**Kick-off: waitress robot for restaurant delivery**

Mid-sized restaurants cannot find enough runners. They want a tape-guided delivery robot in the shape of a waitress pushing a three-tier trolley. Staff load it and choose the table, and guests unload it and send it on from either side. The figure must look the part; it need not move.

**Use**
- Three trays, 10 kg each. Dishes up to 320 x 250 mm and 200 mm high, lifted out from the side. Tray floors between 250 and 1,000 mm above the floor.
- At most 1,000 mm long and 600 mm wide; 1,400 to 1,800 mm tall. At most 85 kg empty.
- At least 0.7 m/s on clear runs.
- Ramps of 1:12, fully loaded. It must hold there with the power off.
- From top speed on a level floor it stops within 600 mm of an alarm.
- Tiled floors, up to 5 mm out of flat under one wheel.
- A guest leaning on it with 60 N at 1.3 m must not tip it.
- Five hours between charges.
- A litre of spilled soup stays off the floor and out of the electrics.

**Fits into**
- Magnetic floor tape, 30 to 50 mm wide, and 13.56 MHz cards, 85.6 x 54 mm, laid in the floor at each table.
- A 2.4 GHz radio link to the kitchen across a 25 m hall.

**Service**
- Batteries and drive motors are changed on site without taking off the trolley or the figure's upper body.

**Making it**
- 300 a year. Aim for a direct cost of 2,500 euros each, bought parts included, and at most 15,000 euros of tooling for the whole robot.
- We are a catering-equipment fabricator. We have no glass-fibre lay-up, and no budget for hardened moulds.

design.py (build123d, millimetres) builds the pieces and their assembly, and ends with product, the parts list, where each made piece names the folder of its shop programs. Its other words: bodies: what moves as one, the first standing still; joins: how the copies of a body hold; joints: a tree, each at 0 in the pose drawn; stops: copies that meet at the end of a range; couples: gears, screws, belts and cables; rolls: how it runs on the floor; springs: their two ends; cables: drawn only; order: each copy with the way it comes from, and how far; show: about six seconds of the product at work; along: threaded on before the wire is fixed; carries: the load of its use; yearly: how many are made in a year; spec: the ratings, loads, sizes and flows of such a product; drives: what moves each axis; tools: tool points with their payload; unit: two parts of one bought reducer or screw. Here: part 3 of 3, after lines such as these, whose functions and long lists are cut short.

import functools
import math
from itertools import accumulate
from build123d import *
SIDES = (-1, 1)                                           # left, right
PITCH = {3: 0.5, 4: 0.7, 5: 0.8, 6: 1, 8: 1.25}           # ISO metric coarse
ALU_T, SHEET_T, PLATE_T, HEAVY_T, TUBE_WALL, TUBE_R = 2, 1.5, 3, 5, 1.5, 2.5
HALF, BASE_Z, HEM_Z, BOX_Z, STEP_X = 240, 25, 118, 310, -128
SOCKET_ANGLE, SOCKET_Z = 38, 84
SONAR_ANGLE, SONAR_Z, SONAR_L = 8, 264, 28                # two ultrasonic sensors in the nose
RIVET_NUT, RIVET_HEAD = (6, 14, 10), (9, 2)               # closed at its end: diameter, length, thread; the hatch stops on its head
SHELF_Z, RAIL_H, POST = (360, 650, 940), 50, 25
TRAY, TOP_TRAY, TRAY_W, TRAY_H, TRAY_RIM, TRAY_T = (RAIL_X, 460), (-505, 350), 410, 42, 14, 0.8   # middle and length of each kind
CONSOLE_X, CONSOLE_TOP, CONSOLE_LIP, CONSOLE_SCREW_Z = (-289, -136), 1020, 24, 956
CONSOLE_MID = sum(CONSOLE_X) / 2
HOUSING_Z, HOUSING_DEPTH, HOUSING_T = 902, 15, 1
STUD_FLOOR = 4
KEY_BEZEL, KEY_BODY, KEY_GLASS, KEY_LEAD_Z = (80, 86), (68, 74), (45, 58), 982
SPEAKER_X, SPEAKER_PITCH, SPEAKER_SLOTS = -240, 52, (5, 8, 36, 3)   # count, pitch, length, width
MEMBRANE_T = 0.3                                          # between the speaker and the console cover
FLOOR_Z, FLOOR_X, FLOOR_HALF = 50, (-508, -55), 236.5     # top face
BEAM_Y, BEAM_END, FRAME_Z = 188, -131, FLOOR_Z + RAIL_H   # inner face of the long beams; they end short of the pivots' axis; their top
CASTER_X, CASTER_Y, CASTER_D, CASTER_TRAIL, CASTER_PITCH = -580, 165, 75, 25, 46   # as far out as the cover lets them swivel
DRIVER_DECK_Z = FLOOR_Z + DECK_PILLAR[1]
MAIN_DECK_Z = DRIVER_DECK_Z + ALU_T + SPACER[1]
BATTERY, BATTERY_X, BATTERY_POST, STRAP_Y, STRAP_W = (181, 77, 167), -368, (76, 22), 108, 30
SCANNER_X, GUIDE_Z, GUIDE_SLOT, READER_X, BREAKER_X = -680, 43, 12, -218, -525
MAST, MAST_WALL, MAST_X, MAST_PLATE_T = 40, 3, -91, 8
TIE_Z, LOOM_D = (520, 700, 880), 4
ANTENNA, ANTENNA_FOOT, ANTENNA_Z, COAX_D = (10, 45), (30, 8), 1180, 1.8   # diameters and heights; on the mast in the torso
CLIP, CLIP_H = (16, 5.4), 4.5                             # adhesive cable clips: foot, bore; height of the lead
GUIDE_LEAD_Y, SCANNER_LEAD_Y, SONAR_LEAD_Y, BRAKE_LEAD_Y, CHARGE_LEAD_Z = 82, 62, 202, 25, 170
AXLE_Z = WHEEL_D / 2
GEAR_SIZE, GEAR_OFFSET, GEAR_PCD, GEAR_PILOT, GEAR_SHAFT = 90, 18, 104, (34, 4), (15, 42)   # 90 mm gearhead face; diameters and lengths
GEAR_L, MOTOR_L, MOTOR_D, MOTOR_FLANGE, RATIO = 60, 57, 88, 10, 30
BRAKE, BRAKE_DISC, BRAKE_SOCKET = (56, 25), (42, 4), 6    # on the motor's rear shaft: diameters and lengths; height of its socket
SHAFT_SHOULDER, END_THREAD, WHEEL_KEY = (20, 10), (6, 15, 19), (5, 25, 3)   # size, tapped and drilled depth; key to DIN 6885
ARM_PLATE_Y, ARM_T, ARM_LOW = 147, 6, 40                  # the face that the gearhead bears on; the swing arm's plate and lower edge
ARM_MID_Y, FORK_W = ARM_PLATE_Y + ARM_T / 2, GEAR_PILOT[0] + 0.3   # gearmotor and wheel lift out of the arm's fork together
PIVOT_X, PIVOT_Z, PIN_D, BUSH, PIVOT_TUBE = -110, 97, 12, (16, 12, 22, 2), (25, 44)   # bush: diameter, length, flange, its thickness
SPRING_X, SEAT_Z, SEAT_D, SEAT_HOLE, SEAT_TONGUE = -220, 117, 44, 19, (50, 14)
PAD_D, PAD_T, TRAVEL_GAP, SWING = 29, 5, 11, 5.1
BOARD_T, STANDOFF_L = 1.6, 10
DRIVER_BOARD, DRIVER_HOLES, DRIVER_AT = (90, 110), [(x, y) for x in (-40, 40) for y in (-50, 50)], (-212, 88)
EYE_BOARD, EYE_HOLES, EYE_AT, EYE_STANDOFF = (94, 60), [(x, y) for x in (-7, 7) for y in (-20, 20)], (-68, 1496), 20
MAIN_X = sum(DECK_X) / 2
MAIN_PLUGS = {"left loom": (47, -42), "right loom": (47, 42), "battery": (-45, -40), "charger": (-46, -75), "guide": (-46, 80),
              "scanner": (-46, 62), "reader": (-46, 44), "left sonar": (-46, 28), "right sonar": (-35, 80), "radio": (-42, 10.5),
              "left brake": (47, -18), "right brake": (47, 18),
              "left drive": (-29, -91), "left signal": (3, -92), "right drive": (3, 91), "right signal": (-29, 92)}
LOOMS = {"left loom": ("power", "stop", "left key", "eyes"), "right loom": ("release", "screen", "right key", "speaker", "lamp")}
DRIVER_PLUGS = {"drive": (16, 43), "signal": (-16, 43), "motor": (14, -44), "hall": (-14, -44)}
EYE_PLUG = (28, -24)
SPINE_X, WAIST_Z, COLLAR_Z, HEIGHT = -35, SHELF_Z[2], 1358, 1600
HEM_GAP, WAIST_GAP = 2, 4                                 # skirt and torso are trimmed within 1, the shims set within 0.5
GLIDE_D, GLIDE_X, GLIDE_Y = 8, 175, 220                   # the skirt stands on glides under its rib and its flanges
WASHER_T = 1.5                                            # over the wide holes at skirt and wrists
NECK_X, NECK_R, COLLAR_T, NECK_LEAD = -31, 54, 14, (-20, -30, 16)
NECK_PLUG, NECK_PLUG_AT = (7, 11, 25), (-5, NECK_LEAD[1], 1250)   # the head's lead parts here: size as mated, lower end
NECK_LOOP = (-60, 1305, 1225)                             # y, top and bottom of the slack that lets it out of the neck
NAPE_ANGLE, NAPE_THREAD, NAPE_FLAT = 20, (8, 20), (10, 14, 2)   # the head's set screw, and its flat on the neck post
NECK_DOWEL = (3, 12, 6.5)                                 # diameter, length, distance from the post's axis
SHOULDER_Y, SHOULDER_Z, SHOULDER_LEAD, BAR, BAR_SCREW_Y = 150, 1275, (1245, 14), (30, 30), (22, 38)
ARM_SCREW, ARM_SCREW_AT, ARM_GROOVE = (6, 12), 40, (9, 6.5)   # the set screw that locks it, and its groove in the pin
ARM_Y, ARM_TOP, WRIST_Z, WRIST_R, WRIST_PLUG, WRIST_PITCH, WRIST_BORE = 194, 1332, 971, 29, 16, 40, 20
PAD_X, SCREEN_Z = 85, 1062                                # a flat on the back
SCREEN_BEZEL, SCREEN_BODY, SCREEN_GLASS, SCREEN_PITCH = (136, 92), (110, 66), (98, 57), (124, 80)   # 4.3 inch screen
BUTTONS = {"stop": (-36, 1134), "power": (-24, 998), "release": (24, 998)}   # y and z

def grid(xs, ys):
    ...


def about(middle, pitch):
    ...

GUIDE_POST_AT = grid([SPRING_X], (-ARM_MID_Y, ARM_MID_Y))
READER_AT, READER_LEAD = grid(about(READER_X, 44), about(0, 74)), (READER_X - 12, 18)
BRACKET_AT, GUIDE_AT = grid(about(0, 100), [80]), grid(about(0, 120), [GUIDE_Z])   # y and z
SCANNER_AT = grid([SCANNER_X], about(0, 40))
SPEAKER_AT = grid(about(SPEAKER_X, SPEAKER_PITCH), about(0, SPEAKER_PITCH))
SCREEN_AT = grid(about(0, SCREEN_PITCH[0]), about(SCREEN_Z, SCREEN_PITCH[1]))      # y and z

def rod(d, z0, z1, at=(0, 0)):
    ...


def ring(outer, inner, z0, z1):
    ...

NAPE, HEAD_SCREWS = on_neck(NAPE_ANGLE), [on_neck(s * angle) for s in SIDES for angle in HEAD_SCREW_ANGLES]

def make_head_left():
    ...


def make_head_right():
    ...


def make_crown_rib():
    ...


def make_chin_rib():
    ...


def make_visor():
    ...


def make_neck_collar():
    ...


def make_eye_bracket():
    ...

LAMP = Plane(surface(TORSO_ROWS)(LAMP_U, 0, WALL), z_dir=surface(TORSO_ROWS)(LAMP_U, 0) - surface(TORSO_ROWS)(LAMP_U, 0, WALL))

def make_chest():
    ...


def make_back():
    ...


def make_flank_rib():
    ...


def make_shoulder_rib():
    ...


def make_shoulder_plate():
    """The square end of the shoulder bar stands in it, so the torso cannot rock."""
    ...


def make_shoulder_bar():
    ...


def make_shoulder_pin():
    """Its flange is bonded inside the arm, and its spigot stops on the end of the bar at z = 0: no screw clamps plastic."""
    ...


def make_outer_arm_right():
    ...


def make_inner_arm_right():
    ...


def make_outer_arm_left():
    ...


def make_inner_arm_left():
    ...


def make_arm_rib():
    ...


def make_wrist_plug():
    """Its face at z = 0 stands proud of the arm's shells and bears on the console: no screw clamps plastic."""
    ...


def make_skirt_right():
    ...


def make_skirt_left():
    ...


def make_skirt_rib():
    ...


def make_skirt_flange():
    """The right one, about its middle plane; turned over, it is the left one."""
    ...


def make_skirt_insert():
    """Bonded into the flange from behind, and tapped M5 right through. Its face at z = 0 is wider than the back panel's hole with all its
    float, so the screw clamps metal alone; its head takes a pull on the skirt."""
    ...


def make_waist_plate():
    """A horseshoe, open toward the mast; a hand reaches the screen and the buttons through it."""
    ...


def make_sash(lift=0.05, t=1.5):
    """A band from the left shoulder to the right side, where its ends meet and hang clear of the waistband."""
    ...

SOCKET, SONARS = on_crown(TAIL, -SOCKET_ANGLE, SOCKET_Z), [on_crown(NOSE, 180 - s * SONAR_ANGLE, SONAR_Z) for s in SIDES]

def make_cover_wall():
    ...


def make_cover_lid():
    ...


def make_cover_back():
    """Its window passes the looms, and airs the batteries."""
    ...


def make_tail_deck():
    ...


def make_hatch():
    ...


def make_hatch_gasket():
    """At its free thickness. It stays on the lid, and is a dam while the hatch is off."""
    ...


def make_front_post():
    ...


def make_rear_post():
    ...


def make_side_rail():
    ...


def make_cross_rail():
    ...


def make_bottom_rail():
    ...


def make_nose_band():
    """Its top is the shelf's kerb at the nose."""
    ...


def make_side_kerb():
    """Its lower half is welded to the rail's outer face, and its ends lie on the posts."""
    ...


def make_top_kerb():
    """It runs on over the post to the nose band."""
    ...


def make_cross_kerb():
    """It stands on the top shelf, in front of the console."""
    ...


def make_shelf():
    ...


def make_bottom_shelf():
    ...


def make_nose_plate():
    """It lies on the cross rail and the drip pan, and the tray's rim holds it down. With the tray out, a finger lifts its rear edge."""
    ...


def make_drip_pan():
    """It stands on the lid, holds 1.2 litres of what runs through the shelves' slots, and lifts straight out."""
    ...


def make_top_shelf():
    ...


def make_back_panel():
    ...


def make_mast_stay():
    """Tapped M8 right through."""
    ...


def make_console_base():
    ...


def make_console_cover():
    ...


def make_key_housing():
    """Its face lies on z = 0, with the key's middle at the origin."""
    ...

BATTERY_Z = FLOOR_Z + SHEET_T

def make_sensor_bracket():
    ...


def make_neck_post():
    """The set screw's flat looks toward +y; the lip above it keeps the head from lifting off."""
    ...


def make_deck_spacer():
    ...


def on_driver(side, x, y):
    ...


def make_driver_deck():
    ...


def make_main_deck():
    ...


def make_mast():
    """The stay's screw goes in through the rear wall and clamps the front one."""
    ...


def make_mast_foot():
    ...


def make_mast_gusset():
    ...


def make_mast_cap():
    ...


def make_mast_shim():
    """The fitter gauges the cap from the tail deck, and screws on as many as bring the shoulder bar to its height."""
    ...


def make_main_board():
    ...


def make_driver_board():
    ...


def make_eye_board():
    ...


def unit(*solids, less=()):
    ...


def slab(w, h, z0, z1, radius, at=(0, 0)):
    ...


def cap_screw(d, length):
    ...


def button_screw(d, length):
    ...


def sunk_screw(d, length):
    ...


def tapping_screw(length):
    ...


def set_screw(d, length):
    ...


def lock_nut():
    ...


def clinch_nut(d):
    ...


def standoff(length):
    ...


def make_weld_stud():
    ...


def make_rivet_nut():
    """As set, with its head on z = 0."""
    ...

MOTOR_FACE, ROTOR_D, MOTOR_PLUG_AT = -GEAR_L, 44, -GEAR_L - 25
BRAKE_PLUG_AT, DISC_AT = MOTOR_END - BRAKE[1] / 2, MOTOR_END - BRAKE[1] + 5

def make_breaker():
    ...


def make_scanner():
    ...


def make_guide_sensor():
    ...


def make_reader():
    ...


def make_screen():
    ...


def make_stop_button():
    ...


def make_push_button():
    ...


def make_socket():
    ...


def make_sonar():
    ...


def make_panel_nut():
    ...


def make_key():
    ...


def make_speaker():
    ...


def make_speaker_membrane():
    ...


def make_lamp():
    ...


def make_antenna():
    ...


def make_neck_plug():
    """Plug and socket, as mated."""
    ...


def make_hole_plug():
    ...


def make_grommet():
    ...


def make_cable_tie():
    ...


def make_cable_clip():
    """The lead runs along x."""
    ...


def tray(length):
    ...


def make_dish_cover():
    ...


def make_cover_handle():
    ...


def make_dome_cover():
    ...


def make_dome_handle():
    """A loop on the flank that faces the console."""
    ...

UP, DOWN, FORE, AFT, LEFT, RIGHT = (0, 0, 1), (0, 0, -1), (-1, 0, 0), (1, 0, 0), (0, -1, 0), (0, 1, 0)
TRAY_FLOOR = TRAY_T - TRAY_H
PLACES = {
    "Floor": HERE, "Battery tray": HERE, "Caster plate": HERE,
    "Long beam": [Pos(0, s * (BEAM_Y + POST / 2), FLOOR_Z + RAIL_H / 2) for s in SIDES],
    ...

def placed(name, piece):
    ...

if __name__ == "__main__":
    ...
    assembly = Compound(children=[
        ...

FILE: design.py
        *placed("Strap screw", cap_screw(6, 16)),  # Strap screw
        *placed("Breaker", make_breaker()),  # Breaker
        *placed("Breaker nut", clinch_nut(5)),  # Breaker nut
        *placed("Breaker screw", cap_screw(5, 10)),  # Breaker screw
        *placed("Sensor bracket", make_sensor_bracket()),  # Sensor bracket
        *placed("Bracket nut", clinch_nut(5)),  # Bracket nut
        *placed("Bracket screw", button_screw(5, 8)),  # Bracket screw
        *placed("Scanner", make_scanner()),  # Scanner
        *placed("Scanner screw", button_screw(3, 8)),  # Scanner screw
        *placed("Guide sensor", make_guide_sensor()),  # Guide sensor
        *placed("Guide screw", button_screw(4, 10)),  # Guide screw
        *placed("Card reader", make_reader()),  # Card reader
        *placed("Reader screw", button_screw(4, 10)),  # Reader screw
        *placed("Driver deck", make_driver_deck()),  # Driver deck
        *placed("Main deck", make_main_deck()),  # Main deck
        *placed("Deck spacer", make_deck_spacer()),  # Deck spacer
        *placed("Deck screw", cap_screw(6, 80)),  # Deck screw
        *placed("Driver standoff", standoff(STANDOFF_L)),  # Driver standoff
        *placed("Main standoff", standoff(STANDOFF_L)),  # Main standoff
        *placed("Driver board", make_driver_board()),  # Driver board
        *placed("Main board", make_main_board()),  # Main board
        *placed("Driver board screw", button_screw(3, 8)),  # Driver board screw
        *placed("Main board screw", button_screw(3, 8)),  # Main board screw
        *placed("Mast", make_mast()),  # Mast
        *placed("Mast foot", make_mast_foot()),  # Mast foot
        *placed("Mast cap", make_mast_cap()),  # Mast cap
        *placed("Mast gusset", make_mast_gusset()),  # Mast gusset
        *placed("Mast shim", make_mast_shim()),  # Mast shim
        *placed("Shim screw", button_screw(5, 12)),  # Shim screw
        *placed("Foot screw", button_screw(8, 25)),  # Foot screw
        *placed("Foot nut", lock_nut()),  # Foot nut
        *placed("Antenna", make_antenna()),  # Antenna
        *placed("Cable tie", make_cable_tie()),  # Cable tie
        *placed("Mast clip", make_cable_clip()),  # Mast clip
        *placed("Nose clip", make_cable_clip()),  # Nose clip
        *placed("Lid clip", make_cable_clip()),  # Lid clip
        *placed("Cover wall", make_cover_wall()),  # Cover wall
        *placed("Cover lid", make_cover_lid()),  # Cover lid
        *placed("Cover back", make_cover_back()),  # Cover back
        *placed("Tail deck", make_tail_deck()),  # Tail deck
        *placed("Hatch", make_hatch()),  # Hatch
        *placed("Hatch gasket", make_hatch_gasket()),  # Hatch gasket
        *placed("Hatch nut", make_rivet_nut()),  # Hatch nut
        *placed("Hatch screw", button_screw(4, 10)),  # Hatch screw
        *placed("Charge socket", make_socket()),  # Charge socket
        *placed("Sonar", make_sonar()),  # Sonar
        *placed("Sonar nut", make_panel_nut()),  # Sonar nut
        *placed("Panel nut", make_panel_nut()),  # Panel nut
        *placed("Front post", make_front_post()),  # Front post
        *placed("Rear post", make_rear_post()),  # Rear post
        *placed("Bottom rail", make_bottom_rail()),  # Bottom rail
        *placed("Side rail", make_side_rail()),  # Side rail
        *placed("Cross rail", make_cross_rail()),  # Cross rail
        *placed("Nose band", make_nose_band()),  # Nose band
        *placed("Bottom shelf", make_bottom_shelf()),  # Bottom shelf
        *placed("Nose plate", make_nose_plate()),  # Nose plate
        *placed("Drip pan", make_drip_pan()),  # Drip pan
        *placed("Shelf", make_shelf()),  # Shelf
        *placed("Top shelf", make_top_shelf()),  # Top shelf
        *placed("Side kerb", make_side_kerb()),  # Side kerb
        *placed("Top kerb", make_top_kerb()),  # Top kerb
        *placed("Cross kerb", make_cross_kerb()),  # Cross kerb
        *placed("Mast stay", make_mast_stay()),  # Mast stay
        *placed("Stay screw", button_screw(8, 16)),  # Stay screw
        *placed("Trolley screw", cap_screw(8, 20)),  # Trolley screw
        *placed("Hole plug", make_hole_plug()),  # Hole plug
        *placed("Back panel", make_back_panel()),  # Back panel
        *placed("Panel screw", tapping_screw(13)),  # Panel screw
        *placed("Console nut", clinch_nut(5)),  # Console nut
        *placed("Console screw", button_screw(5, 8)),  # Console screw
        *placed("Console base", make_console_base()),  # Console base
        *placed("Console cover", make_console_cover()),  # Console cover
        *placed("Lip nut", clinch_nut(4)),  # Lip nut
        *placed("Lip screw", button_screw(4, 8)),  # Lip screw
        *placed("Speaker membrane", make_speaker_membrane()),  # Speaker membrane
        *placed("Speaker", make_speaker()),  # Speaker
        *placed("Speaker screw", button_screw(3, 8)),  # Speaker screw
        *placed("Wrist grommet", make_grommet()),  # Wrist grommet
        *placed("Key grommet", make_grommet()),  # Key grommet
        *placed("Key housing", make_key_housing()),  # Key housing
        *placed("Touch key", make_key()),  # Touch key
        *placed("Key glass", slab(*KEY_GLASS, -3, -1.5, 3)),  # Key glass
        *placed("Key stud", make_weld_stud()),  # Key stud
        *placed("Key screw", button_screw(4, 10)),  # Key screw
        *placed("Skirt left", make_skirt_left()),  # Skirt left
        *placed("Skirt right", make_skirt_right()),  # Skirt right
        *placed("Skirt rib", make_skirt_rib()),  # Skirt rib
        *placed("Skirt flange", make_skirt_flange()),  # Skirt flange
        *placed("Waist plate", make_waist_plate()),  # Waist plate
        *placed("Skirt insert", make_skirt_insert()),  # Skirt insert
        *placed("Skirt glide", unit(rod(GLIDE_D, 0, HEM_GAP))),  # Skirt glide
        *placed("Skirt washer", ring(20, 5.3, 0, WASHER_T)),  # Skirt washer
        *placed("Skirt screw", button_screw(5, 12)),  # Skirt screw
        *placed("Chest", make_chest()),  # Chest
        *placed("Back", make_back()),  # Back
        *placed("Flank rib", make_flank_rib()),  # Flank rib
        *placed("Shoulder rib", make_shoulder_rib()),  # Shoulder rib
        *placed("Sash", make_sash()),  # Sash
        *placed("Throat lamp", make_lamp()),  # Throat lamp
        *placed("Shoulder plate", make_shoulder_plate()),  # Shoulder plate
        *placed("Shoulder grommet", make_grommet()),  # Shoulder grommet
        *placed("Shoulder bar", make_shoulder_bar()),  # Shoulder bar
        *placed("Bar screw", cap_screw(5, 45)),  # Bar screw
        *placed("Shoulder pin", make_shoulder_pin()),  # Shoulder pin
        *placed("Shoulder screw", set_screw(*ARM_SCREW)),  # Shoulder screw
        *placed("Screen", make_screen()),  # Screen
        *placed("Screen glass", slab(*SCREEN_GLASS, 4.5, 6, 1)),  # Screen glass
        *placed("Screen screw", button_screw(3, 6)),  # Screen screw
        *placed("Stop button", make_stop_button()),  # Stop button
        *placed("Power button", make_push_button()),  # Power button
        *placed("Release button", make_push_button()),  # Release button
        *placed("Outer arm left", make_outer_arm_left()),  # Outer arm left
        *placed("Inner arm left", make_inner_arm_left()),  # Inner arm left
        *placed("Outer arm right", make_outer_arm_right()),  # Outer arm right
        *placed("Inner arm right", make_inner_arm_right()),  # Inner arm right
        *placed("Arm rib", make_arm_rib()),  # Arm rib
        *placed("Wrist plug", make_wrist_plug()),  # Wrist plug
        *placed("Wrist washer", ring(16, 4.3, 0, WASHER_T)),  # Wrist washer
        *placed("Wrist screw", button_screw(4, 10)),  # Wrist screw
        *placed("Neck post", make_neck_post()),  # Neck post
        *placed("Neck dowel", unit(rod(NECK_DOWEL[0], 0, NECK_DOWEL[1]))),  # Neck dowel
        *placed("Neck screw", cap_screw(6, 45)),  # Neck screw
        *placed("Neck plug", make_neck_plug()),  # Neck plug
        *placed("Neck collar", make_neck_collar()),  # Neck collar
        *placed("Nape screw", set_screw(*NAPE_THREAD)),  # Nape screw
        *placed("Head left", make_head_left()),  # Head left
        *placed("Head right", make_head_right()),  # Head right
        *placed("Crown rib", make_crown_rib()),  # Crown rib
        *placed("Chin rib", make_chin_rib()),  # Chin rib
        *placed("Head screw", sunk_screw(3, 12)),  # Head screw
        *placed("Visor", make_visor()),  # Visor
        *placed("Eye bracket", make_eye_bracket()),  # Eye bracket
        *placed("Eye board", make_eye_board()),  # Eye board
        *placed("Collar nut", clinch_nut(4)),  # Collar nut
        *placed("Collar screw", button_screw(4, 20)),  # Collar screw
        *placed("Eye standoff", standoff(EYE_STANDOFF)),  # Eye standoff
        *placed("Eye screw", button_screw(3, 8)),  # Eye screw
        *placed("Tray", tray(TRAY[1])),  # Tray
        *placed("Top tray", tray(TOP_TRAY[1])),  # Top tray
        *placed("Dish cover", make_dish_cover()),  # Dish cover
        *placed("Cover handle", make_cover_handle()),  # Cover handle
        *placed("Dome cover", make_dome_cover()),  # Dome cover
        *placed("Dome handle", make_dome_handle()),  # Dome handle
    ])


# ------------------------------------------------------------------ the product
def every(*names):
    return [f"{name}-{k + 1}" for name in names for k in range(len(PLACES[name]))]


def of(side, *names):
    """The copies on the left (0) or right (1)."""
    return [copy for name in names for half in [len(PLACES[name]) // 2] for copy in every(name)[side * half:][:half]]


def made(material, finish, *names, **more):
    return {name: {"folder": name.lower().replace(" ", "_"), "material": material, "finish": finish, **more} for name in names}


def bought(what, *names, **more):
    return {name: {"bought": what, **more} for name in names}


def threads(d, z0, z1, places=((0, 0),), male=False, pitch=None):
    return [{"male": male, "d": d, "pitch": pitch or PITCH[d], "from": [x, y, z0], "to": [x, y, z1]} for x, y in places]


def joined(kind, firsts, seconds):
    """Each with each if one list has a single copy, else pair by pair."""
    pairs = grid(firsts, seconds) if 1 in (len(firsts), len(seconds)) else zip(firsts, seconds)
    return [[a, b, kind] for a, b in pairs]


def put(copies, way=UP, travel=40):
    return {"put": copies, "from": list(way), "travel": travel}


def along(copies, *moves):
    return {"put": copies, "path": [list(move) for move in moves]}


def singly(copies, way=UP, travel=40):
    return [put([copy], way, travel) for copy in copies]


def group(name, first, steps, way, travel):
    return [{"group": name, "steps": [{"put": first}, *steps]}, put(["@" + name], way, travel)]


WHITE, PEARL, CREAM, RED, BLACK = "#e6e6ea paint", "#efece6 paint", "#ddd2c0 paint", "#b01c30 paint", "black paint"
STEEL, ALU, BAR_ALU = "mild steel S235", "aluminium 5052-H32", "aluminium 6061-T6"

GEARMOTOR = "brushless DC motor 24 V 60 W 3000 rpm with 30:1 spur gearbox, 90 mm face, and spring-applied brake 0.15 N m"
CASTER = "swivel castor 75 mm with ball races and polyurethane wheel, 60 kg"
TOUCH_KEY, TOUCH_SCREEN = "lit touch key module 12 V 0.3 W", "4.3 inch RS-485 touch screen 12 V 2 W with brass mounting inserts"
DRIVE_WHEEL = "drive wheel 150 x 36, polyurethane on aluminium, 15 mm bore with keyway, 120 kg"
DISH_COVER, DOME_COVER = "oblong stainless dish cover with handle", "round stainless dish cover 286 mm with handle"
PIECES = {
    **made(STEEL, BLACK, "Floor", "Long beam", "Front beam", "Nose beam", "Rear beam", "Pivot lug", "Spring seat", "Pivot tube",
           "Battery strap"),
    **made("structural steel S355", BLACK, "Caster plate", "Swing arm"),
    **made("steel DC01", BLACK, "Battery tray"),
    **made(STEEL, CREAM, "Front post", "Rear post", "Bottom rail", "Side rail", "Cross rail", "Mast stay"),
    **made("steel DC01", CREAM, "Nose band", "Bottom shelf", "Nose plate", "Shelf", "Top shelf", "Side kerb", "Top kerb", "Cross kerb"),
    **made("steel DC01", "#8e1420 paint", "Key housing"),
    **made(ALU, WHITE, "Cover wall", "Cover lid", "Cover back", "Tail deck", "Hatch", "Console base", "Console cover"),
    **made(ALU, BLACK, "Back panel"),
    **made(ALU, "aluminium", "Sensor bracket", "Driver deck", "Main deck", "Eye bracket", "Mast foot", "Mast gusset", "Mast cap",
           "Mast shim"),
    **made(BAR_ALU, "aluminium", "Mast", "Shoulder bar", "Shoulder pin", "Cover pillar", "Nose pillar", "Deck pillar", "Deck spacer",
           "Neck post", "Wrist plug", "Skirt insert"),
    **made("PP", "dark grey plastic", "Drip pan"),
    **made("steel C45", "blackened steel", "Pivot pin"),
    **made("free-cutting steel 11SMnPb30", "zinc steel", "Guide post"),
    **made("spring steel", "blackened steel", "Spring"),
    **made("rubber NR", "black rubber", "Stop pad"),
    **made("foam", "black rubber", "Hatch gasket"),   # closed-cell EPDM sponge
    **made("ABS", PEARL, "Head left", "Head right", "Skirt left", "Skirt right", "Skirt flange", "Outer arm left", "Inner arm left",
           "Outer arm right", "Inner arm right"),
    **made("ABS", RED, "Chest", "Back", "Waist plate"),
    **made(ALU, RED, "Shoulder plate"),
    **made("ABS", "white plastic", "Neck collar", "Skirt rib", "Flank rib", "Shoulder rib", "Arm rib", "Crown rib", "Chin rib"),
    **made("acrylic", "#1a1018 plastic", "Visor"),
    **made("FR4", "green", "Main board", "Driver board", "Eye board"),
    **bought(GEARMOTOR, "Gearhead", finish="aluminium", grams=1200),
    **bought(GEARMOTOR, "Motor", finish=BLACK, grams=1100),
    **bought(GEARMOTOR, "Motor rotor", finish="steel", grams=400),
    **bought(GEARMOTOR, "Brake", finish="zinc steel", grams=280),
    **bought(GEARMOTOR, "Gearhead shaft", finish="steel", grams=220,
             threads=threads(END_THREAD[0], GEAR_SHAFT[1], GEAR_SHAFT[1] - END_THREAD[1])),
    **bought(DRIVE_WHEEL, "Wheel hub", material=BAR_ALU, finish="black anodised aluminium", grams=560),
    **bought(DRIVE_WHEEL, "Tyre", material="TPU", finish="black rubber", grams=115),
    **bought("parallel key DIN 6885 A 5 x 5 x 25", "Wheel key", material="steel C45", finish="steel", grams=5),
    **bought("flanged sintered bronze bush 12 x 16 x 12", "Bush", material="sintered bronze", finish="bronze", grams=11),
    **bought("mudguard washer 6.4 x 24 x 2", "Wheel washer", material=STEEL, finish="zinc steel", grams=7),
    **bought("wedge lock washer pair DIN 25201 6.5 x 10.8 x 1.8", "Wheel lock washer", material="steel C45", finish="zinc steel",
             grams=0.7),
    **bought("mudguard washer 6.4 x 30 x 2", "Stop washer", material=STEEL, finish="zinc steel", grams=10),
    **bought(CASTER, "Caster", "Caster fork", finish="zinc steel", grams=130),
    **bought(CASTER, "Caster wheel", finish="dark grey plastic", grams=110),
    **bought("sealed lead-acid battery 12 V 22 Ah, 181 x 77 x 167", "Battery", finish="dark grey plastic", grams=6200),
    **bought("manual-reset circuit breaker 48 V 20 A", "Breaker", finish="black plastic", grams=70),
    **bought("laser obstacle scanner 12 V 3 W, RS-485, with a near-field relay output", "Scanner", finish="black plastic", grams=130,
             threads=threads(3, 0, 8, [(0, y) for _, y in SCANNER_AT])),
    **bought("magnetic guide sensor 12 V 0.8 W, 160 mm, RS-485", "Guide sensor", finish="black plastic", grams=220,
             threads=[{"male": False, "d": 4, "pitch": PITCH[4], "from": [0, y, 0], "to": [-10, y, 0]} for y, _ in GUIDE_AT]),
    **bought("13.56 MHz card reader 12 V 1 W, RS-485", "Card reader", finish="dark grey plastic", grams=120,
             threads=threads(4, 0, -10, [(x - READER_X, y) for x, y in READER_AT])),
    **bought(TOUCH_SCREEN, "Screen", finish="black plastic", grams=190,
             threads=threads(3, 0, 5, [(y, z - SCREEN_Z) for y, z in SCREEN_AT])),
    **bought(TOUCH_SCREEN, "Screen glass", finish="#1a2cc0 plastic", grams=20),
    **bought(TOUCH_KEY, "Touch key", finish="#0c0c22 plastic", grams=55),
    **bought(TOUCH_KEY, "Key glass", finish="#38e0ff plastic", grams=6),
    **bought("latching emergency stop switch 22 mm, 24 V 3 A", "Stop button", finish="red plastic", grams=40,
             threads=threads(22, 0, -16, male=True, pitch=1)),
    **bought("latching lit push switch 22 mm, 24 V 5 A", "Power button", finish="chrome", grams=30,
             threads=threads(22, 0, -16, male=True, pitch=1)),
    **bought("momentary push switch 22 mm, 24 V 2 A", "Release button", finish="black plastic", grams=25,
             threads=threads(22, 0, -16, male=True, pitch=1)),
    **bought("keyed charging socket 22 mm, 29 V 5 A", "Charge socket", finish="black plastic", grams=25,
             threads=threads(22, 0, -12, male=True, pitch=1)),
    **bought("ultrasonic range sensor 12 V 0.4 W, 22 mm, RS-485", "Sonar", finish="light grey plastic", grams=20,
             threads=threads(22, 0, -14, male=True, pitch=1)),
    **bought("panel nut M22 x 1", "Panel nut", "Sonar nut", finish="brass", grams=4, threads=threads(22, 0, -3, pitch=1)),
    **bought("self-adhesive waterproof acoustic membrane 62 x 62 x 0.3", "Speaker membrane", finish="black plastic", grams=1),
    **bought("speaker 8 ohm 3 W, 62 mm", "Speaker", finish="black plastic", grams=90,
             threads=threads(3, 0, -6, [(x - SPEAKER_X, y) for x, y in SPEAKER_AT])),
    **bought("LED 5", "Throat lamp", finish="#40ff90 plastic"),
    **bought("self-adhesive 2.4 GHz stub antenna for metal faces, 2 dBi, with RG178 lead and U.FL plug", "Antenna", finish="black plastic",
             grams=15),
    **bought("keyed in-line plug and socket with latch, 2 ways, 3 mm pitch, 5 A", "Neck plug", finish="black plastic", grams=2),
    **bought("snap-in dome plug for a 16 mm hole", "Hole plug", material="PA6", finish="black plastic", grams=1),
    **bought("push-in cable grommet for a 14 mm hole", "Wrist grommet", "Key grommet", "Shoulder grommet", material="TPE",
             finish="black rubber", grams=0.5),
    **bought("cable tie 4.8 x 200", "Cable tie", material="PA6", finish="black plastic", grams=1, flexible=True),
    **bought("self-adhesive cable clip 16 x 16 for 5 mm", "Mast clip", "Nose clip", "Lid clip", material="PA6", finish="white plastic",
             grams=1),
    **bought("self-adhesive EPDM foam strip 30 x 10", "Strap foam", material="foam", finish="black rubber", grams=6),
    **bought("mudguard washer 4.3 x 16 x 1.5", "Wrist washer", material=STEEL, finish="zinc steel", grams=2.2),
    **bought("mudguard washer 5.3 x 20 x 1.5", "Skirt washer", material=STEEL, finish="blackened steel", grams=3.4),
    **bought("self-adhesive nylon glide 8 x 2", "Skirt glide", material="PA6", finish="white plastic", grams=0.1),
    **bought("closed-end spacer rivet nut M4, head 9 x 2", "Hatch nut", material=ALU, finish="aluminium", grams=1,
             threads=threads(4, RIVET_HEAD[1], -RIVET_NUT[2])),
    **bought("satin sash 80 mm wide", "Sash", material="fabric", finish="#d02612 fabric", grams=40),
    # a maker of catering ware draws the trays to these sizes
    **bought("stainless serving tray 460 x 410 x 42", "Tray", material="stainless steel 304", finish="stainless steel", grams=1450),
    **bought("stainless serving tray 350 x 410 x 42", "Top tray", material="stainless steel 304", finish="stainless steel", grams=1150),
    **bought(DISH_COVER, "Dish cover", material="stainless steel 304", finish="stainless steel", grams=700, prop=True),
    **bought(DISH_COVER, "Cover handle", finish="black plastic", grams=15, prop=True),
    **bought(DOME_COVER, "Dome cover", material="stainless steel 304", finish="stainless steel", grams=550, prop=True),
    **bought(DOME_COVER, "Dome handle", finish="chrome", grams=15, prop=True),
    # the screws of wheels, drives, suspension, casters, pillars and shoulders are set with medium threadlocker
    **bought("ISO4762 M6x16", "Pillar screw", "Strap screw", "Stop screw"),
    **bought("ISO4762 M8x20", "Floor screw", "Trolley screw"),
    **bought("ISO4762 M5x10", "Breaker screw"),
    **bought("ISO4762 M6x80", "Deck screw", "Gearhead screw"),
    **bought("ISO4762 M5x45", "Bar screw"),
    **bought("ISO4762 M6x45", "Neck screw"),
    **bought("ISO7380 M6x12", "Caster screw"),
    **bought("ISO7380 M6x16", "Wheel screw"),
    **bought("ISO7380 M8x16", "Stay screw"),
    **bought("ISO10642 M3x12", "Head screw"),
    **bought("ISO2338 3x12", "Neck dowel"),
    **bought("ISO7380 M5x8", "Bracket screw", "Console screw"),
    **bought("ISO7380 M3x8", "Scanner screw", "Driver board screw", "Main board screw", "Speaker screw", "Eye screw"),
    **bought("ISO7380 M4x10", "Guide screw", "Reader screw", "Key screw", "Wrist screw", "Hatch screw"),
    **bought("ISO7380 M4x20", "Collar screw"),
    **bought("ISO7380 M8x25", "Foot screw"),
    **bought("ISO7380 M4x8", "Lip screw"),
    **bought("ISO7380 M5x12", "Skirt screw", "Shim screw"),
    **bought("ISO7380 M3x6", "Screen screw"),
    **bought("CLINCH M6", "Caster nut"),
    **bought("CLINCH M4", "Lip nut", "Collar nut"),
    **bought("CLINCH M5", "Console nut", "Breaker nut", "Bracket nut"),
    **bought("STANDOFF M3x10", "Driver standoff", "Main standoff"),
    **bought("STANDOFF M3x20", "Eye standoff"),
    **bought("tapped weld stud ISO 13918 M4, 7.1 x 14", "Key stud", material=STEEL, finish="steel", grams=3,
             threads=threads(4, HOUSING_DEPTH, STUD_FLOOR)),
    **bought("ISO7040 M8", "Foot nut"),
    **bought("DIN6799 10", "Pin clip"),
    **bought("TAPPING 4.2x13", "Panel screw"),
    **bought("ISO4026 M8x20", "Nape screw"),
    **bought("ISO4026 M6x12", "Shoulder screw"),
}

HANDS, SHELVES = ("left", "right"), every("Bottom shelf", "Shelf", "Top shelf")
BODIES, JOINTS, JOINS = {"chassis": []}, [], []
for k, (hand, s) in enumerate(zip(HANDS, SIDES)):
    BODIES |= {
        f"{hand} swing arm": of(k, "Swing arm", "Spring seat", "Pivot tube", "Bush", "Stop pad", "Gearhead", "Motor", "Brake",
                                "Gearhead screw"),
        f"{hand} wheel": of(k, "Gearhead shaft", "Wheel key", "Wheel hub", "Tyre", "Wheel washer", "Wheel lock washer", "Wheel screw"),
        f"{hand} rotor": of(k, "Motor rotor"), f"{hand} caster fork": of(k, "Caster fork"), f"{hand} caster wheel": of(k, "Caster wheel")}
    JOINTS += [
        {"name": f"{hand} suspension", "type": "hinge", "on": "chassis", "moves": f"{hand} swing arm",
         "at": [PIVOT_X, s * ARM_MID_Y, PIVOT_Z], "axis": LEFT, "range": [-SWING, SWING]},
        {"name": f"{hand} wheel", "type": "hinge", "on": f"{hand} swing arm", "moves": f"{hand} wheel",
         "at": [0, s * ARM_PLATE_Y, AXLE_Z], "axis": LEFT},
        {"name": f"{hand} rotor", "type": "hinge", "on": f"{hand} swing arm", "moves": f"{hand} rotor",
         "at": [0, s * (ARM_PLATE_Y - GEAR_L), AXLE_Z + GEAR_OFFSET], "axis": LEFT},
        {"name": f"{hand} caster swivel", "type": "hinge", "on": "chassis", "moves": f"{hand} caster fork",
         "at": [CASTER_X, s * CASTER_Y, FRAME_Z - 9], "axis": UP},
        {"name": f"{hand} caster wheel", "type": "hinge", "on": f"{hand} caster fork", "moves": f"{hand} caster wheel",
         "at": [CASTER_X + CASTER_TRAIL, s * CASTER_Y, CASTER_D / 2], "axis": LEFT}]
    arm = [f"Inner arm {hand}-1", f"Outer arm {hand}-1"]
    JOINS += [
        *joined("weld", of(k, "Swing arm"), of(k, "Spring seat", "Pivot tube")), *joined("press", of(k, "Bush"), of(k, "Pivot tube")),
        *joined("glue", of(k, "Stop pad"), of(k, "Spring seat")), *joined("weld", of(k, "Nose beam"), every("Front beam", "Caster plate")),
        *joined("weld", of(k, "Long beam"), every("Front beam", "Rear beam", "Caster plate")),
        *(j for rail in of(k, "Bottom rail") + every("Side rail")[k::2] for j in joined("weld", [rail], of(k, "Front post", "Rear post"))),
        *joined("weld", of(k, "Front post"), every("Nose band") + every("Cross rail")[0:4:2]),
        *joined("weld", of(k, "Rear post"), every("Cross rail")[1::2]), [every("Side rail")[2 + k], "Cross rail-5", "weld"],
        *joined("weld", of(k, "Bottom rail") + every("Side rail")[k::2], SHELVES),
        *joined("weld", of(k, "Key stud"), of(k, "Key housing")), *joined("glue", of(k, "Touch key"), of(k, "Key housing")),
        *joined("snap", every("Hole plug")[k::2], of(k, "Bottom rail")),
        *joined("glue", of(k, "Shoulder plate"), every("Chest", "Back", "Shoulder bar")),
        *joined("press", of(k, "Shoulder grommet"), of(k, "Shoulder plate")),
        *(j for seam in of(k, "Flank rib", "Shoulder rib") for j in joined("glue", [seam], every("Chest", "Back"))),
        *joined("glue", arm[:1], arm[1:] + of(k, "Shoulder pin")), *joined("glue", of(k, "Wrist plug"), arm),
        *joined("glue", of(k, "Arm rib"), arm),
        *joined("glue", of(k, "Skirt flange"), [f"Skirt {hand}-1", "Waist plate-1"]),
        *joined("glue", every("Skirt insert")[k::2], of(k, "Skirt flange"))]
SKIRTS, HEADS = every("Skirt left", "Skirt right"), every("Head left", "Head right")
# Welds are MIG stitches on steel, TIG on aluminium and a discharge on studs. Shells, ribs, shoulder plates, pins, wrist plugs and inserts
# are bonded with a gap-filling methacrylate, then filled and painted; visor, lamp, keys and stop pads are set in adhesive, and clips,
# glides, foam and gasket bring their own. The trolley's rails, nose band and back panel are bedded on the lid in silicone, and the lid has
# no drain: what creeps past trays and drip pan stays off the floor, and is wiped up with tray, nose plate and pan lifted out.
# Silicone also fills the seams between shelves, rails, posts and kerbs, and those between console cover and key housings.
JOINS += [
    *joined("weld", every("Floor"), every("Long beam", "Front beam", "Rear beam", "Pivot lug", "Battery tray")),
    *joined("weld", every("Rear beam"), every("Pivot lug")), *joined("weld", every("Front beam"), every("Caster plate")),
    *joined("weld", every("Mast"), every("Mast foot", "Mast cap", "Mast gusset")),
    *joined("weld", every("Mast foot"), every("Mast gusset")),
    *joined("weld", every("Cover wall"), every("Cover lid", "Cover back", "Tail deck")),
    *joined("weld", every("Cover lid"), every("Cover back")),
    *joined("weld", every("Nose band")[1:], SHELVES[1:]),
    *joined("weld", every("Cross rail")[1:], sorted(2 * SHELVES)[1:]),
    ["Mast stay-1", "Cross rail-6", "weld"],
    *joined("weld", every("Side kerb", "Top kerb"), every("Bottom rail", "Side rail")),
    *joined("weld", every("Top kerb"), every("Nose band")[2:]), *joined("weld", every("Cross kerb"), every("Top shelf", "Top kerb")),
    *joined("glue", every("Speaker membrane"), every("Console cover")),
    *joined("press", every("Caster nut", "Breaker nut", "Bracket nut"), every("Caster plate")),
    *joined("crimp", every("Hatch nut"), every("Cover lid")), *joined("glue", every("Hatch gasket"), every("Cover lid")),
    *joined("press", every("Console nut"), every("Top shelf")),
    *joined("press", every("Lip nut", "Wrist grommet", "Key grommet"), every("Console base")),
    *joined("press", every("Driver standoff"), every("Driver deck")), *joined("press", every("Main standoff"), every("Main deck")),
    *joined("press", every("Eye standoff"), every("Eye bracket")), *joined("press", every("Neck dowel"), every("Shoulder bar")),
    *joined("press", every("Collar nut"), every("Eye bracket")), *joined("tie", every("Cable tie"), every("Mast")),
    *joined("glue", SKIRTS[:1], SKIRTS[1:]), *joined("glue", SKIRTS, every("Waist plate")),
    *joined("glue", SKIRTS, every("Skirt rib")), *joined("glue", HEADS, every("Crown rib")), *joined("glue", HEADS, every("Chin rib")),
    *joined("glue", every("Chest"), every("Back", "Throat lamp")), *joined("rests", every("Sash"), every("Chest", "Back")),
    *joined("glue", HEADS[:1], HEADS[1:]), *joined("glue", HEADS, every("Visor")),
    *joined("glue", every("Strap foam"), every("Battery strap")),
    *joined("glue", every("Mast clip", "Antenna"), every("Mast")), *joined("glue", every("Nose clip"), every("Caster plate")),
    *joined("glue", every("Lid clip"), every("Cover lid")), *joined("glue", every("Skirt glide"), every("Skirt flange", "Skirt rib")),
    *joined("rests", every("Tray", "Top tray"), SHELVES), *joined("rests", every("Battery"), every("Battery tray")),
    ["Drip pan-1", "Cover lid-1", "rests"], *joined("rests", every("Nose plate"), ["Cross rail-1", "Drip pan-1"]),
    ["Tray-1", "Nose plate-1", "rests"],
    ["Dish cover-1", "Tray-2", "rests"], ["Dome cover-1", "Top tray-1", "rests"]]


def drive_steps(k):
    """For a new tyre or gearmotor the skirt comes off, a key undoes the four gearhead screws, and both lift out through the tail deck."""
    out, inward, bushes, pads = (0, SIDES[k], 0), (0, -SIDES[k], 0), of(k, "Bush"), of(k, "Stop pad")
    wheel = [put(of(k, "Wheel key")), put(of(k, "Wheel hub", "Tyre"), out), put(of(k, "Wheel washer"), out),
             put(of(k, "Wheel lock washer"), out), put(of(k, "Wheel screw"), out)]
    module = [put(of(k, "Pivot tube"), out), put(of(k, "Spring seat")), put(bushes[:1], out, 20), put(bushes[1:], inward, 20),
              put(pads[:1], DOWN, 20), put(pads[1:]),
              *group(f"{HANDS[k]} gearmotor", of(k, "Gearhead", "Gearhead shaft", "Motor", "Motor rotor", "Brake"), wheel, UP, 150),
              put(of(k, "Gearhead screw"), inward, 90)]
    return [*group(f"{HANDS[k]} drive", of(k, "Swing arm"), module, UP, 120), put(of(k, "Pivot pin"), inward, 70), put(of(k, "Pin clip"))]


def key_steps(k):
    out, inward = (0, SIDES[k], 0), (0, -SIDES[k], 0)
    fittings = [put(of(k, "Key stud"), inward, 20), put(of(k, "Touch key", "Key glass"), out)]
    return group(f"{HANDS[k]} key", of(k, "Key housing"), fittings, out, 30)


def shoulder_steps(k):
    grommet = put(of(k, "Shoulder grommet"), (0, -SIDES[k], 0), 20)
    return group(f"{HANDS[k]} shoulder", of(k, "Shoulder plate"), [grommet], (0, SIDES[k], 0), 40)


def arm_steps(k):
    """The arm turns on its pin until the wrist lies on the console; the set screw is tightened last, from below through the waist."""
    out, hand = (0, SIDES[k], 0), HANDS[k]
    inside = [put(of(k, "Shoulder pin"), out, 100), put(of(k, "Arm rib"), out), put(of(k, "Wrist plug"), out, 60),
              put([f"Outer arm {hand}-1"], out, 60)]
    return group(f"{hand} arm", [f"Inner arm {hand}-1"], inside, out, 120)


def shelf_steps(level_, rails, cross):
    return [put(rails[:1], LEFT), put(rails[1:], RIGHT), put(cross, UP, 60), put(every("Nose band")[level_:][:1], FORE),
            put(SHELVES[level_:][:1], UP, 30)]


ORDER = [
    {"put": every("Floor")}, put(every("Battery tray")), put(every("Front beam", "Rear beam")), put(every("Long beam"), UP, 60),
    put(every("Pivot lug"), UP, 70), put(every("Nose beam"), FORE), put(every("Caster plate"), UP, 60),
    put(every("Caster nut", "Nose clip")),
    put(every("Breaker nut"), DOWN, 60), put(every("Bracket nut"), AFT, 20),
    *(put(of(k, "Caster", "Caster fork", "Caster wheel"), DOWN, 60) for k in (0, 1)), put(every("Caster screw"), DOWN, 100),
    put(every("Card reader"), DOWN), put(every("Reader screw")),
    *group("nose sensors", every("Sensor bracket"), [put(every("Scanner")), put(every("Scanner screw"), DOWN, 20),
                                                     put(every("Guide sensor"), FORE), put(every("Guide screw"), AFT)], FORE, 40),
    put(every("Bracket screw"), FORE, 70), put(every("Guide post"), UP, 70), put(every("Floor screw")[6:], DOWN),
    put(every("Spring"), UP, 100), *drive_steps(0), *drive_steps(1), put(every("Stop washer")), put(every("Stop screw")),
    *group("mast", every("Mast foot"),
           [put(every("Mast")), put(every("Mast cap")), put(["Mast gusset-1"], LEFT), put(["Mast gusset-2"], RIGHT)], UP, 120),
    put(every("Foot screw"), DOWN), put(every("Foot nut"), UP, 120),
    put(every("Deck pillar"), UP, 120), put(every("Pillar screw"), DOWN),
    put(every("Breaker"), UP, 60), put(every("Breaker screw"), UP, 60),
    *singly(every("Battery"), UP, 140), *group("strap", every("Battery strap"), [put(every("Strap foam"), DOWN, 60)], UP, 60),
    put(every("Strap screw"), UP, 60),
    *group("driver deck", every("Driver deck"),
           [put(every("Driver standoff"), DOWN), put(every("Driver board")), put(every("Driver board screw"))], UP, 60),
    put(every("Deck spacer"), UP, 60),
    *group("main deck", every("Main deck"),
           [put(every("Main standoff"), DOWN), put(every("Main board")), put(every("Main board screw"))], UP, 40),
    put(every("Deck screw"), UP, 100), put(every("Antenna"), AFT),
    {"put": every("Cable tie"), "in_place": "tied"}, put(every("Mast clip"), LEFT, 20),
    put(every("Cover pillar", "Nose pillar"), UP, 220), put(every("Floor screw")[:6], DOWN),
    *group("base cover", every("Cover wall"), [
        put(every("Cover back"), UP, 200), put(every("Tail deck"), UP, 200), put(every("Cover lid")),
        put(every("Hatch nut")), put(every("Hatch gasket")), put(every("Lid clip"), DOWN, 290),
        *(step for port, part, nut in zip((SOCKET, *SONARS), every("Charge socket", "Sonar"), ["Panel nut-1", *every("Sonar nut")])
          for step in (put([part], port.z_dir), put([nut], -port.z_dir)))], UP, 1250),
    put(every("Hatch")), put(every("Hatch screw")),
    {"group": "trolley", "steps": [
        {"put": every("Front post", "Rear post")},
        *shelf_steps(0, every("Bottom rail"), every("Cross rail")[:2]), *shelf_steps(1, every("Side rail")[:2], every("Cross rail")[2:4]),
        *shelf_steps(2, every("Side rail")[2:], every("Cross rail")[4:]),
        put(every("Side kerb", "Top kerb")[::2], LEFT), put(every("Side kerb", "Top kerb")[1::2], RIGHT), put(every("Cross kerb")),
        put(every("Mast stay"), AFT), put(every("Console nut"), DOWN),
        put(every("Back panel"), AFT), put(every("Panel screw"), AFT)]},
    along(["@trolley"], (0, 0, 10), (-600, 0, 0)),
    put(every("Trolley screw"), UP, 80), put(every("Hole plug")), put(every("Stay screw"), AFT, 60),
    *group("console", every("Console base"), [
        put(every("Lip nut"), AFT, 20), *key_steps(0), *key_steps(1),
        put(of(0, "Key screw", "Key grommet"), RIGHT), put(of(1, "Key screw", "Key grommet"), LEFT)], UP, 60),
    put(every("Console screw"), UP, 90), *singly(every("Mast shim")), put(every("Shim screw")),
    *group("torso", every("Back"), [
        put(every("Screen", "Screen glass"), AFT), put(every("Screen screw"), FORE),
        put(every("Stop button", "Power button", "Release button"), AFT, 50), put(every("Panel nut")[1:], FORE, 50),
        *group("shoulder bar", every("Shoulder bar"),
               [put(every("Neck dowel")), put(every("Neck post")), put(every("Neck screw"), DOWN)], FORE, 60),
        put(every("Flank rib", "Shoulder rib"), FORE),
        *group("chest", every("Chest"), [put(every("Throat lamp"), -LAMP.z_dir, 20)], FORE, 60),
        *shoulder_steps(0), *shoulder_steps(1)], UP, 340),
    put(every("Bar screw"), UP, 110), *arm_steps(0), *arm_steps(1),
    put(every("Wrist washer", "Wrist grommet"), FORE), put(every("Wrist screw"), FORE), put(every("Shoulder screw"), DOWN, 340),
    *group("console cover", every("Console cover"), [put(every("Speaker membrane"), DOWN), put(every("Speaker"), DOWN),
                                                       put(every("Speaker screw"))], (-1, 0, 1), 60),
    put(every("Lip screw"), FORE),
    {"put": every("Sash"), "in_place": "tied"},
    # the skirt slides on under the torso, and comes off alone: behind it lie drives, pivot pins, looms and the backs of screen and buttons
    *group("skirt", SKIRTS[:1], [
        put(every("Skirt rib"), RIGHT), put(SKIRTS[1:], RIGHT),
        *(step for k, hand in enumerate(HANDS)
          for step in group(f"{hand} flange", of(k, "Skirt flange"), [put(every("Skirt insert")[k::2], AFT, 20)], FORE, 40)),
        put(every("Waist plate")), put(every("Skirt glide"), DOWN, 20)], AFT, 340),
    put(every("Skirt washer"), FORE), put(every("Skirt screw"), FORE),
    # the head is closed with its own lead hanging out of the collar; this is plugged to the loom above the neck, and fed back in
    put(every("Neck plug"), UP, 130),
    *group("head", every("Head right"), [
        put(every("Visor"), LEFT, 110), put(every("Crown rib", "Chin rib"), LEFT, 110), put(every("Head left"), LEFT, 110),
        {"group": "eyes", "steps": [{"put": every("Eye bracket")}, put(every("Collar nut")), put(every("Eye standoff"), AFT),
                                    put(every("Eye board"), FORE), put(every("Eye screw"), FORE), put(every("Neck collar"), DOWN),
                                    put(every("Collar screw"), DOWN)]},
        along(["@eyes"], (0, 0, -25), (48, 0, 0), (0, 0, -150)),
        *(put([copy], screw.z_dir) for copy, screw in zip(every("Head screw"), HEAD_SCREWS))], UP, 40),
    put(every("Nape screw"), NAPE.z_dir, 60), *(along([copy], (0, 0, RAIL_H + 10), (-150, 0, 0)) for copy in every("Drip pan", "Nose plate")),
    *(along([copy], (0, 0, TRAY_H + 10), (-600, 0, 0)) for copy in every("Tray")), put(every("Top tray"), UP, 60),
    along(every("Dish cover", "Cover handle"), (0, 0, TRAY_H + 10), (0, -400, 0)), put(every("Dome cover", "Dome handle"), UP, 60)]


def lead(d, finish, *points, end="chassis"):
    """A cable along the points, with its corners rounded to three diameters; its last stretch is on the body end."""
    points = [Vector(p) for p in points]
    ways = [(b - a).normalized() for a, b in zip(points, points[1:])]
    through = [(points[0], ways[0])]
    for p, before, after in zip(points[1:], ways, ways[1:]):
        back = 3.1 * d * math.tan(math.radians(before.get_angle(after)) / 2)
        through += [(p - before * back, before), (p + after * back, after)]
    through.append((points[-1], ways[-1]))
    return {"d": d, "finish": f"{finish} rubber",
            "through": [[end if k == len(through) - 1 else "chassis", [round(v, 1) for v in p], [round(v, 3) for v in way]]
                        for k, (p, way) in enumerate(through)]}


MAIN_TOP, DRIVER_TOP, LOOP_Z = MAIN_DECK_Z + STANDOFF_L + BOARD_T, DRIVER_DECK_Z + STANDOFF_L + BOARD_T, 284
POLE_X, POLE_Y, POLE_Z = about(BATTERY_X, 2 * BATTERY_POST[0]), BATTERY[1] / 2 + BATTERY_POST[1], BATTERY_Z + BATTERY[2] + 4
STUD_Z, MOTOR_PLUG_Z = FRAME_Z + PLATE_T + 42, AXLE_Z + GEAR_OFFSET + 49
BRAKE_PLUG_Z = AXLE_Z + GEAR_OFFSET + BRAKE[0] / 2 + BRAKE_SOCKET
NOSE_LEAD_Z, LID_LEAD_Z, MAST_LEAD_Y = FRAME_Z + PLATE_T + CLIP_H, BOX_Z - ALU_T - CLIP_H, -MAST / 2 - CLIP_H
COAX_Y, COAX_Z, ANTENNA_LEAD_X = -(MAST + COAX_D) / 2 - 0.3, 274, MAST_X + (MAST + ANTENNA_FOOT[1]) / 2


def from_main(plug, z=LOOP_Z, dy=0):
    x, y = MAIN_X + MAIN_PLUGS[plug][0], MAIN_PLUGS[plug][1] + dy
    return (x, y, MAIN_TOP), (x, y, z)


def up_mast(name, top):
    """From its loom's plug on the main board, through the cover's back, and up the side of the mast under the ties."""
    loom, k = next((loom, names.index(name)) for loom, names in LOOMS.items() if name in names)
    s, place = math.copysign(1, MAIN_PLUGS[loom][1]), k - (len(LOOMS[loom]) - 1) / 2
    dy, x, side = s * place * (LOOM_D + 1), MAST_X - place * MAST / len(LOOMS[loom]), s * (MAST / 2 + LOOM_D / 2 + 0.25)
    y = MAIN_PLUGS[loom][1] + dy
    return *from_main(loom, dy=dy), (x, y, LOOP_Z), (x, y, 330), (x, side, 470), (x, side, top)


def down_arm(s, off):
    """Ahead of the set screw, through the shoulder, elbow and wrist, into the console."""
    way = [(SPINE_X - 25, 90, SHOULDER_LEAD[0] - 10), (SPINE_X, 132, SHOULDER_LEAD[0]), (SPINE_X, ARM_Y, SHOULDER_LEAD[0]),
           (-14, ARM_Y, WRIST_Z), (CONSOLE_X[1] - 30, ARM_Y, WRIST_Z)]
    return [(x + off, s * (y + off), z - off) for x, y, z in way]


def to_button(name, depth):
    y, z = BUTTONS[name]
    return (0, y, z), (PAD_X - depth, y, z)


# Rails.   24 V: two 12 V 22 Ah blocks in series, through the 20 A breaker to the main board; the 5 A charger comes in through F2 10 A
#          and two 10 A diodes.
#          24 V drive: F1 15 A and relays K1 and K2 in series; 7 A rated, 14 A peak for both drivers. K1 closes first and fills the
#          drivers' 880 uF through 47 ohm (0.6 A, 0.3 s), then K2 bridges the resistor. The controller reads this rail, and will not
#          start if either contact has stuck.
#          24 V logic: F3 3 A slow, the power button and the cut-off; from it the drivers' gate supplies, 12 V 1.5 A (sensors, screen,
#          keys, eyes), 5 V 1 A (controller, voice) and 3.3 V 0.3 A (radio).
# Cut-off. At 23 V the controller sends the robot home. Under 22 V a transistor opens the logic rail without software, and 0.3 mA is left;
#          it closes again over 23.8 V. Rolling motors give under 20 V, so they cannot keep the rail alive behind an open breaker.
# Motors.  Each driver board takes 24 V (3.5 A rated, 7 A peak) and a signal lead from the main board, feeds three phases and reads
#          three Hall sensors.
# Stop.    The stop button and the scanner's near-field contact lie in series. They feed both relay coils, the drivers' enable (by a wire
#          in each signal lead) and the gate of the brakes' switch: the drives are cut twice and the brakes close, without software.
# Brakes.  Each motor has a spring-applied brake, 24 V 4 W, on a lead of its own from F3. Its current returns through two transistors in
#          series, the stop circuit's and the controller's, so it closes if button, breaker, fuse, cut-off or any plug on the way opens.
#          Staff hold the release button to wheel the robot, switched on or off; without a battery a push of about 170 N slips the brakes.
# Inputs.  Guide sensor, scanner, both ultrasonic sensors, card reader and screen share an RS-485 bus. The two keys, the stop circuit, the
#          battery's voltage and the charger's have a controller pin each; the controller keeps the relays open during charging.
# Outputs. Eyes and throat lamp hang on transistors, the speaker on the voice module, which plays its phrases from a microSD card.
# Radio.   The base is shut in metal, so the module feeds an antenna on the mast by a coaxial lead; it stays when the shells come off.
# Plugs.   No plug fits a socket with other signals. The figure's leads end in two loom plugs, 12 and 14 ways, which a hand reaches beside
#          the mast with the skirt off; they come away with the torso. Keys and speaker have small plugs that pass the grommets.
#          The eyes' lead parts at the neck plug, so the head comes off whole.
CABLES = [
    lead(4, "red", (POLE_X[0], -POLE_Y, POLE_Z), (POLE_X[0], -POLE_Y, 250), (BREAKER_X, -14, 250), (BREAKER_X, -14, STUD_Z)),
    lead(4, "red", *from_main("battery", dy=-3.6), (-300, -100, LOOP_Z), (-470, -100, LOOP_Z), (BREAKER_X, 14, LOOP_Z),
         (BREAKER_X, 14, STUD_Z)),
    lead(4, "black", *from_main("battery", dy=3.6), (-330, 100, LOOP_Z), (-410, 100, LOOP_Z), (POLE_X[0], POLE_Y, LOOP_Z),
         (POLE_X[0], POLE_Y, POLE_Z)),
    lead(4, "black", (POLE_X[1], -POLE_Y, POLE_Z), (POLE_X[1], -POLE_Y, 245), (POLE_X[1], POLE_Y, 245), (POLE_X[1], POLE_Y, POLE_Z)),
    lead(5, "black", *from_main("charger", 276), (-276, -104, 276),
         *((x, y, CHARGE_LEAD_Z) for x, y in ((-276, -104), (-150, MAST_LEAD_Y), (-60, MAST_LEAD_Y), (62, -104))),
         (62, -108, SOCKET_Z), SOCKET.offset(-22).origin),
    lead(4, "grey", *from_main("guide"), (-272, 96, LOOP_Z),
         *((x, y, NOSE_LEAD_Z) for x, y in ((-272, 96), (-460, 96), (-495, GUIDE_LEAD_Y), (-660, GUIDE_LEAD_Y))),
         (-660, GUIDE_LEAD_Y, GUIDE_Z + 15)),
    lead(4, "grey", *from_main("scanner", 276), (-284, 88, 276),
         *((x, y, NOSE_LEAD_Z) for x, y in ((-284, 88), (-460, 88), (-495, SCANNER_LEAD_Y), (-530, SCANNER_LEAD_Y))),
         (-610, 0, 166), (SCANNER_X + 25, 0, 166)),
    lead(4, "grey", *from_main("reader"), (-270, 30, LOOP_Z), (-270, 18, 215), (*READER_LEAD, 215), (*READER_LEAD, FLOOR_Z - PLATE_T)),
    *(lead(LOOM_D, "black", *up_mast(name, BUTTONS[name][1]), (MAST_X + MAST, s * (MAST / 2 + 2.25), BUTTONS[name][1]), *to_button(name, 32))
      for name, s in zip(("power", "release"), SIDES)),
    lead(LOOM_D, "yellow", *up_mast("stop", 1090), (MAST_X + 5, BUTTONS["stop"][0], BUTTONS["stop"][1]), to_button("stop", 38)[1]),
    lead(LOOM_D, "grey", *up_mast("screen", SCREEN_Z), (PAD_X - 18, MAST / 2 + 2.25, SCREEN_Z)),
    *(lead(LOOM_D, "grey", *up_mast(plug, 1170), *down_arm(s, 2), (CONSOLE_MID, s * ARM_Y, KEY_LEAD_Z),
           (CONSOLE_MID, s * (HALF + HOUSING_DEPTH - 10), KEY_LEAD_Z))
      for plug, s in zip(("left key", "right key"), SIDES)),
    lead(LOOM_D, "black", *up_mast("speaker", 1200), *down_arm(1, -2), (SPEAKER_X, 60, WRIST_Z), (SPEAKER_X, 0, WRIST_Z),
         (SPEAKER_X, 0, CONSOLE_TOP - ALU_T - MEMBRANE_T - 26)),
    lead(LOOM_D, "grey", *up_mast("eyes", 1200), (-85, NECK_LOOP[0], 1245), (-70, *NECK_LOOP[:2]),
         *((NECK_PLUG_AT[0], NECK_LOOP[0], z) for z in NECK_LOOP[1:]), (*NECK_PLUG_AT[:2], NECK_LOOP[2]), NECK_PLUG_AT),
    lead(LOOM_D, "grey", *((*NECK_PLUG_AT[:2], z) for z in (NECK_PLUG_AT[2] + NECK_PLUG[2], NECK_LOOP[1])),
         (*NECK_LEAD[:2], 1325), (*NECK_LEAD[:2], 1420),
         (EYE_AT[0] - 22, -EYE_PLUG[0], 1430), (EYE_AT[0] - 22, -EYE_PLUG[0], EYE_AT[1] + EYE_PLUG[1])),
    lead(COAX_D, "black", *from_main("radio", COAX_Z), (-140, 0, COAX_Z), (-120, COAX_Y, COAX_Z), (MAST_X, COAX_Y, COAX_Z),
         (MAST_X, COAX_Y, ANTENNA_Z), *((ANTENNA_LEAD_X, y, ANTENNA_Z) for y in (COAX_Y, -ANTENNA_FOOT[0] / 2))),
    lead(LOOM_D, "green", *up_mast("lamp", 1200), (-109, 44, 1245), (-95, 40, 1285), LAMP.offset(-32).origin, LAMP.offset(-5).origin)]
for hand, s, port in zip(HANDS, SIDES, SONARS):
    CABLES.append(lead(4, "grey", *from_main(f"{hand} sonar", 294), (-275, s * 110, 294),
                       *((x, s * SONAR_LEAD_Y, LID_LEAD_Z) for x in (-310, -585)), port.offset(-SONAR_L - 40).origin,
                       port.offset(-SONAR_L).origin))
    for plug, d, finish in (("drive", 5.5, "red"), ("signal", 4, "grey")):
        at = on_driver(s, *DRIVER_PLUGS[plug])
        CABLES.append(lead(d, finish, *from_main(f"{hand} {plug}"), (*at, LOOP_Z), (*at, DRIVER_TOP)))
    for plug, d, finish in (("motor", 6, "black"), ("hall", 4.5, "grey")):
        x, y = on_driver(s, *DRIVER_PLUGS[plug])
        z, to = (234, 9) if x < DRIVER_AT[0] else (222, -9)
        socket = to, s * (ARM_PLATE_Y + MOTOR_PLUG_AT)
        CABLES.append(lead(d, finish, (x, y, DRIVER_TOP), (x, y, z), (*socket, z), (*socket, MOTOR_PLUG_Z), end=f"{hand} swing arm"))
    socket = 0, s * (ARM_PLATE_Y + BRAKE_PLUG_AT)
    CABLES.append(lead(3.5, "blue", *from_main(f"{hand} brake"), *((x, s * BRAKE_LEAD_Y, LOOP_Z) for x in about(MAST_X, MAST + 20)),
                       (*socket, LOOP_Z), (*socket, BRAKE_PLUG_Z), end=f"{hand} swing arm"))

MOTOR_TORQUE, GEAR_EFFICIENCY, MOTOR_RPM, SHELF_KG = 0.19, 0.75, 3000, 10
WHEEL_TORQUE = round(MOTOR_TORQUE * RATIO * GEAR_EFFICIENCY, 1)
TRAYS = list(zip(every("Tray", "Top tray"), (TRAY[0], TRAY[0], TOP_TRAY[0]), SHELF_Z))
product = {
    "name": "Tape-guided waitress robot with a three-tier trolley",
    "yearly": 300,
    "pieces": PIECES, "bodies": BODIES, "joins": JOINS, "joints": JOINTS,
    "stops": [{"joint": f"{hand} suspension", "at": at, "between": [pad, *of(k, meets)]}
              for k, hand in enumerate(HANDS) for at, pad, meets in zip((SWING, -SWING), of(k, "Stop pad"), ("Guide post", "Stop washer"))],
    "springs": [{"copy": copy, "from": ["chassis", [*at, FLOOR_Z]], "to": [f"{hand} swing arm", [*at, SEAT_Z]]}
                for copy, at, hand in zip(every("Spring"), GUIDE_POST_AT, HANDS)],
    "couples": [{"follows": f"{hand} rotor", "drive": f"{hand} wheel", "ratio": -RATIO, "between": of(k, "Motor rotor", "Gearhead shaft"),
                 "unit": True} for k, hand in enumerate(HANDS)],
    "drives": [{"joint": f"{hand} wheel", "by": of(k, "Motor", "Motor rotor"), "rated": WHEEL_TORQUE, "peak": 2 * WHEEL_TORQUE,
                "speed": 6 * MOTOR_RPM / RATIO, "brake": True}
               for k, hand in enumerate(HANDS)],
    "rolls": {"along": FORE, "wheels": [[f"{hand} {joint}", *of(k, name)] for k, hand in enumerate(HANDS)
                                        for joint, name in (("wheel", "Tyre"), ("caster wheel", "Caster wheel"))]},
    "tools": [{"on": copy, "at": [x, 0, z + TRAY_FLOOR], "payload_kg": SHELF_KG} for copy, x, z in TRAYS],
    "carries": [{"on": [copy], "newtons": 9.81 * SHELF_KG} for copy, _, _ in TRAYS],
    "cables": CABLES, "order": ORDER,
    "show": [{"move": {"roll": 500}, "seconds": 2.5}, {"light": True, "seconds": 1.5}, {"move": {"roll": 900}, "seconds": 2}],
    "spec": {"size": [900, 516, HEIGHT], "grams": 70000, "volts": 24, "watts": 78, "run_hours": 5},
}
